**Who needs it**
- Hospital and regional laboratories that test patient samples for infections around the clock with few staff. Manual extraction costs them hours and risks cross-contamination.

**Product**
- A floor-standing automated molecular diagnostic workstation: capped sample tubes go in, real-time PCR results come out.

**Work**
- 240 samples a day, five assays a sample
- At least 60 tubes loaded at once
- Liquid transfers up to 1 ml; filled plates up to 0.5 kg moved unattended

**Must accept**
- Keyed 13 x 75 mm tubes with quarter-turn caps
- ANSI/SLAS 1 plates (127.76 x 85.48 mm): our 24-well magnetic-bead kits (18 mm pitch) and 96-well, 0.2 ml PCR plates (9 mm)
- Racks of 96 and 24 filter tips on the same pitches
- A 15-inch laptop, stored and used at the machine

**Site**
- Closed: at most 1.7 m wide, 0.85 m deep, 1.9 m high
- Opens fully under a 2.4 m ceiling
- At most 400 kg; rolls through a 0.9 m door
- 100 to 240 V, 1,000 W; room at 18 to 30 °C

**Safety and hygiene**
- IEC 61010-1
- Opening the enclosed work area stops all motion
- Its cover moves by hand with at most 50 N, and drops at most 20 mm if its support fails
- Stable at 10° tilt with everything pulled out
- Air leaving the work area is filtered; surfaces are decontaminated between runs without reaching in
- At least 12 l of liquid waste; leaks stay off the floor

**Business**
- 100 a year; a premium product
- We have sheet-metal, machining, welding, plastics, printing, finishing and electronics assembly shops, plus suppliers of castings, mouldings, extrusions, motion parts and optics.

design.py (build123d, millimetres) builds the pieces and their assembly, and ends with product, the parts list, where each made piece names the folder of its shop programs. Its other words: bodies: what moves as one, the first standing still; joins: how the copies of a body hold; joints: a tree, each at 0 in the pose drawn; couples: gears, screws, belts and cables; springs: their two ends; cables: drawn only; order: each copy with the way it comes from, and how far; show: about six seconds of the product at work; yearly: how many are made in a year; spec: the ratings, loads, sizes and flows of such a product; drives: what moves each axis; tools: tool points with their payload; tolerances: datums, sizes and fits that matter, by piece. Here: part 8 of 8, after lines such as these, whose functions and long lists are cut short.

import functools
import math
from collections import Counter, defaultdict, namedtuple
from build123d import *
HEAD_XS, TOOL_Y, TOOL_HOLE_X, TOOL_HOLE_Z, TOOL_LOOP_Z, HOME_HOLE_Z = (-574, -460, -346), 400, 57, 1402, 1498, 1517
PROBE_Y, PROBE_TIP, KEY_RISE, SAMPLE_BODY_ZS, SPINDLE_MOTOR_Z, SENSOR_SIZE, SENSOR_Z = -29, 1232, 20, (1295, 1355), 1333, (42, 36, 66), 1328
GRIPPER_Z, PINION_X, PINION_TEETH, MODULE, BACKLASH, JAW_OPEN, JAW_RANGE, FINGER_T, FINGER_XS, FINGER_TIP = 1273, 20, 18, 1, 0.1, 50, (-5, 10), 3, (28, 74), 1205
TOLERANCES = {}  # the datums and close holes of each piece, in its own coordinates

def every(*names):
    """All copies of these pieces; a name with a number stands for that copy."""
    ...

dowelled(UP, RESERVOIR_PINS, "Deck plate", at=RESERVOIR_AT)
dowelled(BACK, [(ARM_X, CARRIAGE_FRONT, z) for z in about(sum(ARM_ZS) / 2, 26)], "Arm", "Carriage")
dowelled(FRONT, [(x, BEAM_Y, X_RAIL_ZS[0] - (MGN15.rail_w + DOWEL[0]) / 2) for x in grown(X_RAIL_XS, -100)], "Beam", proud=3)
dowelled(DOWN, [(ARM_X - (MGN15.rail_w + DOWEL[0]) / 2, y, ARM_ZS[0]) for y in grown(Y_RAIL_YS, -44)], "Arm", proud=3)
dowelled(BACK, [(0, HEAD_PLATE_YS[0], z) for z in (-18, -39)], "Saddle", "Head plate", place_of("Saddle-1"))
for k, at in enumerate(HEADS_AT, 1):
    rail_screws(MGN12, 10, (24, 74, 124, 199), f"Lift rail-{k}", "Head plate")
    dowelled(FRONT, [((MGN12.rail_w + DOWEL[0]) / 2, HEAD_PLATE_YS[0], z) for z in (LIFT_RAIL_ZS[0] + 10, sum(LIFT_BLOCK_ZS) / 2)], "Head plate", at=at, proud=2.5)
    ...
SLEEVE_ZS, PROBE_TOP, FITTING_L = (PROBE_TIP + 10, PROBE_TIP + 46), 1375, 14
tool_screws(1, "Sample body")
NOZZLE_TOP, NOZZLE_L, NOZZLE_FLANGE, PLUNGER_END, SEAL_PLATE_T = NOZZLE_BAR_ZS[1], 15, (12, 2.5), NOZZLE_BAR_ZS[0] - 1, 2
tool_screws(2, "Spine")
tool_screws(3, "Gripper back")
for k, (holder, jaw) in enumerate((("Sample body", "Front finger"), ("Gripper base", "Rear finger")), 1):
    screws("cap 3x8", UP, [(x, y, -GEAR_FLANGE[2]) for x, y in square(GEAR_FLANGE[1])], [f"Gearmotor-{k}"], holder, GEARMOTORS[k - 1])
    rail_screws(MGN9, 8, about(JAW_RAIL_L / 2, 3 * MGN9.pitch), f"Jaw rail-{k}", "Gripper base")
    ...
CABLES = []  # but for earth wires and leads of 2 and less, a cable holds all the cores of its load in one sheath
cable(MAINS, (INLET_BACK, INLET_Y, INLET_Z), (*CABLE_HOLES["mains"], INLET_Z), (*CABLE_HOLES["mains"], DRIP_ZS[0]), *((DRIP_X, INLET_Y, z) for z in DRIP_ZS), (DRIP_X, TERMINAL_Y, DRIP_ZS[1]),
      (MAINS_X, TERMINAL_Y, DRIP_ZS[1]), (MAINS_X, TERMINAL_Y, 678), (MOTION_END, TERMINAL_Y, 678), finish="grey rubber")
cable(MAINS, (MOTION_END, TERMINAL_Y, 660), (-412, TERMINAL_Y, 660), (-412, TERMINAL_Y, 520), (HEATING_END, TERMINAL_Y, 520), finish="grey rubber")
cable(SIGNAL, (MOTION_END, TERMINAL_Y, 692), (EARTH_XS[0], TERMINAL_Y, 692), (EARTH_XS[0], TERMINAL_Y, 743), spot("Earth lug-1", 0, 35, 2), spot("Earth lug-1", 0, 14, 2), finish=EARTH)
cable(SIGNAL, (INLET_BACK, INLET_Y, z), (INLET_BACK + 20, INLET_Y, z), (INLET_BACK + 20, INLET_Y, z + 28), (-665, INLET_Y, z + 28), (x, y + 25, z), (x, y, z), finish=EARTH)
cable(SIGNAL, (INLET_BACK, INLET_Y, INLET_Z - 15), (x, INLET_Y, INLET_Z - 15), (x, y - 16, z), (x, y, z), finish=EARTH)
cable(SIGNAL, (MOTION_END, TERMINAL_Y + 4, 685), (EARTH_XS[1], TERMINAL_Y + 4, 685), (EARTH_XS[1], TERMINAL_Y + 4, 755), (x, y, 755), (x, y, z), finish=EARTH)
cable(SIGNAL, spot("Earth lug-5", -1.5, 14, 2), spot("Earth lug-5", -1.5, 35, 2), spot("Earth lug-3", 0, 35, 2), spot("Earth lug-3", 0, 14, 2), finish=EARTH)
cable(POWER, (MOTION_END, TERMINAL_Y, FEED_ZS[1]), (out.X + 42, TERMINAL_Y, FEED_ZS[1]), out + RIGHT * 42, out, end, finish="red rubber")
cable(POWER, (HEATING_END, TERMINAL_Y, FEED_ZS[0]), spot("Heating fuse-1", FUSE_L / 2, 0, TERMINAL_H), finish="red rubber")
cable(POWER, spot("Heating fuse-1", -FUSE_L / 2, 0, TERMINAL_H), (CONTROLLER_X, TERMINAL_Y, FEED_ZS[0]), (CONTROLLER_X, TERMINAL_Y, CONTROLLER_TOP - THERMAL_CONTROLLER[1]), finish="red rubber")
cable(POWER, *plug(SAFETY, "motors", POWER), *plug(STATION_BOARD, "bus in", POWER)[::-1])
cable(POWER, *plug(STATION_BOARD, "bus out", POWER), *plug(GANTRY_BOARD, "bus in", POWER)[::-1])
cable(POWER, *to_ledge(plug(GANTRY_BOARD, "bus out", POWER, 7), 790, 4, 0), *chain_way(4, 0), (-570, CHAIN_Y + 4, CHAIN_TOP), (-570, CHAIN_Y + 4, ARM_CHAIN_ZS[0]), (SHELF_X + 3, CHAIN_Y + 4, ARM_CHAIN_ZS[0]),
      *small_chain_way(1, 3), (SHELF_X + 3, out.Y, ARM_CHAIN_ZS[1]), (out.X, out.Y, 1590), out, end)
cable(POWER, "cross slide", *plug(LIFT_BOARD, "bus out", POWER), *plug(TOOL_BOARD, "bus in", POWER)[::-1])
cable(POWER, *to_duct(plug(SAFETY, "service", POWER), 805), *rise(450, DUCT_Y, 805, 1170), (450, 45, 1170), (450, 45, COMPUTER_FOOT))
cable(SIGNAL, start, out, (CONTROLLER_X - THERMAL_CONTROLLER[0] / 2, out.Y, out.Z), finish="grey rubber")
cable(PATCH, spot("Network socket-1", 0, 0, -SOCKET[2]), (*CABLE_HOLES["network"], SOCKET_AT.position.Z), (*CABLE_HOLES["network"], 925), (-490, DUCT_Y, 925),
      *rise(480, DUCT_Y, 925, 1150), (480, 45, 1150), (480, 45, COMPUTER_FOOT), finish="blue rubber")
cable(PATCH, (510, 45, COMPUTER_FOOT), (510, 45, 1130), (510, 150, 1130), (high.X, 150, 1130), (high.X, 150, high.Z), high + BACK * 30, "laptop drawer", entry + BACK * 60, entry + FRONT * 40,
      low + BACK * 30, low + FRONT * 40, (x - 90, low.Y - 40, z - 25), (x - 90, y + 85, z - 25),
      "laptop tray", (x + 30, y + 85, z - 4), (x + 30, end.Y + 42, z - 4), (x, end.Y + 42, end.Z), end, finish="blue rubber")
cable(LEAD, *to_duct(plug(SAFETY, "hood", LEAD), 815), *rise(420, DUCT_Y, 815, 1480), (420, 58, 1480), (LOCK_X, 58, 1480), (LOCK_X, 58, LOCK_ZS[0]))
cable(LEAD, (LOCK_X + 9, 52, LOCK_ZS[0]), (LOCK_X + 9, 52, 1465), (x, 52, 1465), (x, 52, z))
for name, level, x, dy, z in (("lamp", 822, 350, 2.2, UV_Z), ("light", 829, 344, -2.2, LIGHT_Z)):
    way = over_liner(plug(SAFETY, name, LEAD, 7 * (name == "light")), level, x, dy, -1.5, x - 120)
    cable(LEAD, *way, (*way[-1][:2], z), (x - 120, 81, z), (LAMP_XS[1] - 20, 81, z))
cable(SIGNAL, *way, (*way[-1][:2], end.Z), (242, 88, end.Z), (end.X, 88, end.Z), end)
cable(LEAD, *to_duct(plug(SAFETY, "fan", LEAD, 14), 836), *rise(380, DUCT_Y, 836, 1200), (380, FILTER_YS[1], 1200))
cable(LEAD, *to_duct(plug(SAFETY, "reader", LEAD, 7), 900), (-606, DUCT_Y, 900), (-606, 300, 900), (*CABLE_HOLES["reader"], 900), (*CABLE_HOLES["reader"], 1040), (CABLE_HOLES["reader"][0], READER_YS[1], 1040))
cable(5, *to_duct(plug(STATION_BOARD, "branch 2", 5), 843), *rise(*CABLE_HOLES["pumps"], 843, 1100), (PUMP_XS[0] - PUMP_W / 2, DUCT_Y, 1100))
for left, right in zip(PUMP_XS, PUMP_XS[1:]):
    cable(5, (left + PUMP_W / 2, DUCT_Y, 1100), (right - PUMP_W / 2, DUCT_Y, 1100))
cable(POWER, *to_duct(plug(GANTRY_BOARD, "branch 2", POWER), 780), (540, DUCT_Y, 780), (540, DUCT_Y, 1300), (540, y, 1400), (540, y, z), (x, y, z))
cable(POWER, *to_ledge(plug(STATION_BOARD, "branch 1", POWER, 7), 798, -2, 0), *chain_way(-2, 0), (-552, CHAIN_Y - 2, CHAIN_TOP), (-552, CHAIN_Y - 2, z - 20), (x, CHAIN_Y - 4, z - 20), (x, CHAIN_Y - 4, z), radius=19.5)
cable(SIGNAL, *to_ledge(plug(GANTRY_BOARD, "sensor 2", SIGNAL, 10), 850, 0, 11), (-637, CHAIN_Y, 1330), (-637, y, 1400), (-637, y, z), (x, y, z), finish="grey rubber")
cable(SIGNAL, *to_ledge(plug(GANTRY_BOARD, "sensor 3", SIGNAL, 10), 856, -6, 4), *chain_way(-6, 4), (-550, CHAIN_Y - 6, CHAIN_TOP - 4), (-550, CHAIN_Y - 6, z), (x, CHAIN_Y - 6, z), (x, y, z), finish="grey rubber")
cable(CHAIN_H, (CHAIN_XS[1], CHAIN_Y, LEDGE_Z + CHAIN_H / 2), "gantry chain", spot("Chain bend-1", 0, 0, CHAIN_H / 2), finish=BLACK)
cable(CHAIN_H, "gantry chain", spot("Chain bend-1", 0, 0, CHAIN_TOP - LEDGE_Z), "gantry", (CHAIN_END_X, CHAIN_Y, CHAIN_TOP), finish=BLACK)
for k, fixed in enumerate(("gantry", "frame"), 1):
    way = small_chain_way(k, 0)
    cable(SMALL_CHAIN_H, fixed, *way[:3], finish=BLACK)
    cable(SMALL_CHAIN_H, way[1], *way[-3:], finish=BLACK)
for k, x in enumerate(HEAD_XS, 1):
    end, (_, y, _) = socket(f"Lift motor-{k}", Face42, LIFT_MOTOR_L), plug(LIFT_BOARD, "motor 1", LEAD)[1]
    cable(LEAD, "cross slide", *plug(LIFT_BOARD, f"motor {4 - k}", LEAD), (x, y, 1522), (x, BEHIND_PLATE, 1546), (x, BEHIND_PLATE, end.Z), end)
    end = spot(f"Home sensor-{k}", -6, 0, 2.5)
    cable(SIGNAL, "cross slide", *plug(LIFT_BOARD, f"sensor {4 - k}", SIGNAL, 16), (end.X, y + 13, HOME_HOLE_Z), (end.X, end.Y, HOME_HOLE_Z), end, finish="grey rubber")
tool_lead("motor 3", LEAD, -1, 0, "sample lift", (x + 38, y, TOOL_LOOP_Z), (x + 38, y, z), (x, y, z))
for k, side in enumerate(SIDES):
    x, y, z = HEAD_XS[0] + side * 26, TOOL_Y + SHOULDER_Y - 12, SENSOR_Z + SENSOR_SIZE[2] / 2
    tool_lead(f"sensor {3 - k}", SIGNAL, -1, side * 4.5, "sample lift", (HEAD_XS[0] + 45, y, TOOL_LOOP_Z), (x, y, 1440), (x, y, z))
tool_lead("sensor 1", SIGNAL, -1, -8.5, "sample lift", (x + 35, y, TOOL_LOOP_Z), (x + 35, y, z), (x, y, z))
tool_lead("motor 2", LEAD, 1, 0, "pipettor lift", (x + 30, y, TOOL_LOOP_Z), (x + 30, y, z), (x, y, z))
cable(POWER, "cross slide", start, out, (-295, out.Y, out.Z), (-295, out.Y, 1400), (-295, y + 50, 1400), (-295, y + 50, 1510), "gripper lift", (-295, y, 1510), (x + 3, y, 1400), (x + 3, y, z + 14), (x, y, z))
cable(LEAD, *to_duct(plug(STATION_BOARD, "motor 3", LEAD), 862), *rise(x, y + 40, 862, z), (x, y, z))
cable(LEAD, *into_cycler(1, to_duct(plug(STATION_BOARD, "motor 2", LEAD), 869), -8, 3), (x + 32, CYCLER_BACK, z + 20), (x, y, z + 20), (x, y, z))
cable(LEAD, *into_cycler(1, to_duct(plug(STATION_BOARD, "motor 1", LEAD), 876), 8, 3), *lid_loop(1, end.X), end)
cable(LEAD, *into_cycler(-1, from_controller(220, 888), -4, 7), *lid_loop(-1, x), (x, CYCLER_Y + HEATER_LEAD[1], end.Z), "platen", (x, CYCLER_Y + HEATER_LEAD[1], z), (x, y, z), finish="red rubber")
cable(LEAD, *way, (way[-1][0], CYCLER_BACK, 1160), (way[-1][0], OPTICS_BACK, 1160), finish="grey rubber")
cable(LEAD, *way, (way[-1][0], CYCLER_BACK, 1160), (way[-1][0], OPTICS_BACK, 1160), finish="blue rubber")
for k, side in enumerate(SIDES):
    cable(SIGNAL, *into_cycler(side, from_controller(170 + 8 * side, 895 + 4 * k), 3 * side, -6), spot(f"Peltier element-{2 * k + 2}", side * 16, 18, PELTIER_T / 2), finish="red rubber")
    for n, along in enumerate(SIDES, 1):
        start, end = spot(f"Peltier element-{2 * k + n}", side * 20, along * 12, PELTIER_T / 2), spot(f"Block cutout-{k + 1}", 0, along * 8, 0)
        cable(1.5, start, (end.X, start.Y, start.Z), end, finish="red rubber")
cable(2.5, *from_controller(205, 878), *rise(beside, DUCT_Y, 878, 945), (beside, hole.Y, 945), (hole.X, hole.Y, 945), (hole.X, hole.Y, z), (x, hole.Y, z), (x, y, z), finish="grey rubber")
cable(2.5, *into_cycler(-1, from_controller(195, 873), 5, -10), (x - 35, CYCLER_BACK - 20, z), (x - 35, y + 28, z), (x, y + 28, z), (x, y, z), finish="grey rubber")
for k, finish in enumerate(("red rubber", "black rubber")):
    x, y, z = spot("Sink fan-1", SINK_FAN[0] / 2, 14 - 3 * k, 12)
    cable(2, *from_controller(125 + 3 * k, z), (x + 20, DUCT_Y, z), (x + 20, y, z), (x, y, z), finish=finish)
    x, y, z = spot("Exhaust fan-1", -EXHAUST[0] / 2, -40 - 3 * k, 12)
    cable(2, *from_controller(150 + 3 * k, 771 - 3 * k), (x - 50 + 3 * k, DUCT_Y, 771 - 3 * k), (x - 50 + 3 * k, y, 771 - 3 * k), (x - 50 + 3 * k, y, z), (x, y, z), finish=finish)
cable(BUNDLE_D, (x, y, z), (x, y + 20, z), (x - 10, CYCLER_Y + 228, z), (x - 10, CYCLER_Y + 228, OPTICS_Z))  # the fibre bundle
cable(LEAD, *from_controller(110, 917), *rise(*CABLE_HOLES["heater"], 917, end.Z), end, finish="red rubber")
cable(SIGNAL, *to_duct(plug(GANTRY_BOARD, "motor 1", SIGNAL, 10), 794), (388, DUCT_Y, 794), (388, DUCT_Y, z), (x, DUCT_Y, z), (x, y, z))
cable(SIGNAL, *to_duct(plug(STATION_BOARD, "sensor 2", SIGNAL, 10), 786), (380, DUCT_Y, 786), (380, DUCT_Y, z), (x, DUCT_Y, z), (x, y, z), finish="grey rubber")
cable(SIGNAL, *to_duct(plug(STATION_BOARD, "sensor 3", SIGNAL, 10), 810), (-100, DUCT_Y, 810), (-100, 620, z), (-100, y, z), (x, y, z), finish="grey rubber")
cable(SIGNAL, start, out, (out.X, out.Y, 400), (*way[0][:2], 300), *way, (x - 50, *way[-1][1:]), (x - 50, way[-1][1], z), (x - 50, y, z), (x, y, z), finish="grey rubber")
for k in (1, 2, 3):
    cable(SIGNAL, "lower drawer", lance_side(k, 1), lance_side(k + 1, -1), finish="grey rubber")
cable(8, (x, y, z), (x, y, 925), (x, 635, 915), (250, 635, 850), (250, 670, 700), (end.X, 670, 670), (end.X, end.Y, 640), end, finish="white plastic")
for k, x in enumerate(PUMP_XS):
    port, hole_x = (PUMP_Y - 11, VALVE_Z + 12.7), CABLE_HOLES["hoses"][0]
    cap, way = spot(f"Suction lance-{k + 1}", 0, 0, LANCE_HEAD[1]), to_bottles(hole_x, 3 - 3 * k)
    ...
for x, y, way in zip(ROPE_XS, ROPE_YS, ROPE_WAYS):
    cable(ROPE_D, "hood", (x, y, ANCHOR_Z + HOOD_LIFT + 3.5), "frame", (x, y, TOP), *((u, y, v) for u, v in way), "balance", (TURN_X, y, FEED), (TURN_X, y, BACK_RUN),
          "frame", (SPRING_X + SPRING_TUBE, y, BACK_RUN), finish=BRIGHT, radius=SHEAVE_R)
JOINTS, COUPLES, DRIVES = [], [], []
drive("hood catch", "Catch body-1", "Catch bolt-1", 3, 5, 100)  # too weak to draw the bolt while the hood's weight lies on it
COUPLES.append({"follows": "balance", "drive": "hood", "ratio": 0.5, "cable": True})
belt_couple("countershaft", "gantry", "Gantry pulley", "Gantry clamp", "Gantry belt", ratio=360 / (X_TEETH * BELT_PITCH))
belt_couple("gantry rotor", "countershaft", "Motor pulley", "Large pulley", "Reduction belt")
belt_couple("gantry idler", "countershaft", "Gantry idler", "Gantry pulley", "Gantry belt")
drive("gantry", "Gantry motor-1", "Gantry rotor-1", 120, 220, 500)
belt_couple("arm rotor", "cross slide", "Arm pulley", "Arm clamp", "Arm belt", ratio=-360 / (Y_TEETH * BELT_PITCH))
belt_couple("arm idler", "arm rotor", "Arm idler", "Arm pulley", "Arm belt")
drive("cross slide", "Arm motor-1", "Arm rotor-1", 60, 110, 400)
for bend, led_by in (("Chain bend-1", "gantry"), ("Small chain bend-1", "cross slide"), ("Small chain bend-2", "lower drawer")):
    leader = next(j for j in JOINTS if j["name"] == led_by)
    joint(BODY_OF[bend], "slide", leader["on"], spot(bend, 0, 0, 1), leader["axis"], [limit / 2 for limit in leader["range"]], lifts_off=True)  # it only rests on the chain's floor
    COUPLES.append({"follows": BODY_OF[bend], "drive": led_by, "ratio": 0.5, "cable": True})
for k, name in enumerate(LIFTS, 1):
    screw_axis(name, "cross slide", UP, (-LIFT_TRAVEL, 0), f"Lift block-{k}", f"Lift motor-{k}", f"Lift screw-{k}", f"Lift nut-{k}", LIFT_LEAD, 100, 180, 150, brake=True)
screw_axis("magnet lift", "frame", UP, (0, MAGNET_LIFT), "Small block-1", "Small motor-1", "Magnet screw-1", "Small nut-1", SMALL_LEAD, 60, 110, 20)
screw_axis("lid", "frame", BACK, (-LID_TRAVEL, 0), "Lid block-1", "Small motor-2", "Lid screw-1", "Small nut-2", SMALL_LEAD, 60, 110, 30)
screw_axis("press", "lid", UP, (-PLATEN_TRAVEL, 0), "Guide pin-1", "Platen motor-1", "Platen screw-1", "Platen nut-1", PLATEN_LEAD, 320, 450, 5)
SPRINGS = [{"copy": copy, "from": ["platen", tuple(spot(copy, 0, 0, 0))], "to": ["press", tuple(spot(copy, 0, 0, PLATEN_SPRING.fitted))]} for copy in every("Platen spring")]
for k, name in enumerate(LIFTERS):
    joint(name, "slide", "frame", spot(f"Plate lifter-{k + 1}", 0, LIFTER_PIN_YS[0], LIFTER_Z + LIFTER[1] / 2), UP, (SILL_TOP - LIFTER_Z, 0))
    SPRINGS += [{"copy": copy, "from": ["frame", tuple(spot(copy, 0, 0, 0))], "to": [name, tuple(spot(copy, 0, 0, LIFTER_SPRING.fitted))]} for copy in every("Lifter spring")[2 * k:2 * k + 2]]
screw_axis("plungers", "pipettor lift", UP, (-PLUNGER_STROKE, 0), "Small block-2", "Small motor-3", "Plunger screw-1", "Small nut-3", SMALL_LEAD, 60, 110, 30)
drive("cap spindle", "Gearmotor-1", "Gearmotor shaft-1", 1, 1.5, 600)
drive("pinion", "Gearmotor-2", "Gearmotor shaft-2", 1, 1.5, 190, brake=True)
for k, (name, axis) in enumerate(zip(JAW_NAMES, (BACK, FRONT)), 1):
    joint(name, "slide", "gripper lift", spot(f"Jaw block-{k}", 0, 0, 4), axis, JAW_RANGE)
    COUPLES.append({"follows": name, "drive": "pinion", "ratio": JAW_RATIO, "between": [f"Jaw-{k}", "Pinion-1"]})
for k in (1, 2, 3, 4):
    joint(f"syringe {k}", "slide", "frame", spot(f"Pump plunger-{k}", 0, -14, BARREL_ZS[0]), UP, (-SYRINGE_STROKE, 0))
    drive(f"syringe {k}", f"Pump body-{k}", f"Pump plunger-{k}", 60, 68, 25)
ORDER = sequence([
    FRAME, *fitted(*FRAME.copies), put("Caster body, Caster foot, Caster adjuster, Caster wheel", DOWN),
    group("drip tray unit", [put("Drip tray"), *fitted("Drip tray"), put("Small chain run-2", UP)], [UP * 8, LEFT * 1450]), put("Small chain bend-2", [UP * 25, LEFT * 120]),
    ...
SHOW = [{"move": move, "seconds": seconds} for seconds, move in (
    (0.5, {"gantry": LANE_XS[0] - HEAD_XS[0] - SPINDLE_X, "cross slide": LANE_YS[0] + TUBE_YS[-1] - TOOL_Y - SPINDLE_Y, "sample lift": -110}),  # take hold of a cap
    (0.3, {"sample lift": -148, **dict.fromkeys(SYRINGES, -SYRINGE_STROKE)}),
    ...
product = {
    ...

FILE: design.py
    "couples": COUPLES,
    "springs": SPRINGS,
    "drives": DRIVES,
    "tolerances": TOLERANCES,
    "tools": [{"on": "Tip cone-1", "at": (HEAD_XS[0], TOOL_Y + PROBE_Y, PROBE_TIP), "payload_kg": 0.1},
              {"on": "Nozzle bar-1", "at": (HEAD_XS[1], TOOL_Y, NOZZLE_TOP - NOZZLE_L), "payload_kg": 0.1},
              {"on": "Gripper base-1", "at": (HEAD_XS[2] + sum(FINGER_XS) / 2, TOOL_Y, FINGER_TIP + 5), "payload_kg": 0.5}],
    # Mains, 100 to 240 V 10 A: inlet with switch, fuses and filter -> both supplies, under the terminal cover; earth wires run to well, deck, tray, frame and rear cover.
    # Motion rail, 24 V 13.4 A: motion supply -> safety board. Ahead of its relays, each with a fuse of its own: panel computer 1 A, filter fan 0.8 A,
    #   light bar 0.4 A, reader 0.1 A, hood lock and catch 0.4 A. Behind a 7.5 A fuse and two force-guided relays in series, each held by one contact of the hood lock and one of the stop button:
    #   UV lamp 1.3 A and the bus (24 V and RS-485, 5 A in a run) through the four axis boards. The relays pull in only if both had dropped, and
    #   a soft start then charges the bus. Raising the hood or pressing the stop button cuts every motor. On an axis board each branch has a fuse, and so have the brakes and the sensors.
    # Axis board-1: motor 1 press 1.3 A, motor 2 lid and motor 3 magnet lift 1 A each; branch 1 to the cross slide motor's own driver, branch 2 to the
    #   four pumps, which run one at a time; sensor 1 the four bottles' float switches in series, sensor 2 the canister's level, sensor 3 the tip bin's.
    # Axis board-2: branch 2 to the gantry motor's own driver, sensors 2 and 3 the home sensors of gantry and cross slide, branch 1 to the
    #   thermal controller, motor 1's brake output to the drain valve, 0.13 A. The cross slide's leads run in the gantry's chain, and the bus to the heads in that and the cross slide's.
    # Axis board-3, on the head plate: the three lifts, 1.5 A each, with their brakes and home sensors.
    # Axis board-4, on the head plate: motor 1 gripper 0.7 A, motor 2 plungers 1 A, motor 3 cap spindle 0.7 A, sensor 1 its home sensor, sensors 2 and 3 the probe's sensors.
    #   Each motor's lead also carries its encoder, and those of the lifts and the gripper their brakes. One board serves all four places, so some plugs stay empty.
    #   On the safety board and the axis boards, each plug that carries RS-485 has a TVS array.
    # Heating rail, 24 V 20.9 A: heating supply -> 20 A fuse -> thermal controller -> two pairs of Peltier elements 6 A each, heater cartridge 2.5 A,
    #   platen heater 1.7 A, sink fan 0.5 A, exhaust fan 0.2 A, optics unit 0.6 A. The controller reads a thermistor in the well block, in the sink and
    #   in each heater; a cut-out lies in series with each Peltier pair and each heater. The optics unit's readings go to the panel computer by USB.
    "cables": CABLES,
    "order": ORDER,
    "show": SHOW,
    "spec": {"grams": 340000, "volts": 230, "watts": 1000,
             "hot": {"Heater cartridge-1": 120, "Platen heater-1": 110, **dict.fromkeys(every("Peltier element"), 100)},
             "flows": [{"of": "water", "bar": 1, "bore": 1.5, "in": (HEAD_XS[0], TOOL_Y + PROBE_Y, PROBE_TOP - 2), "out": (HEAD_XS[0], TOOL_Y + PROBE_Y, PROBE_TIP + 1)}]},
}
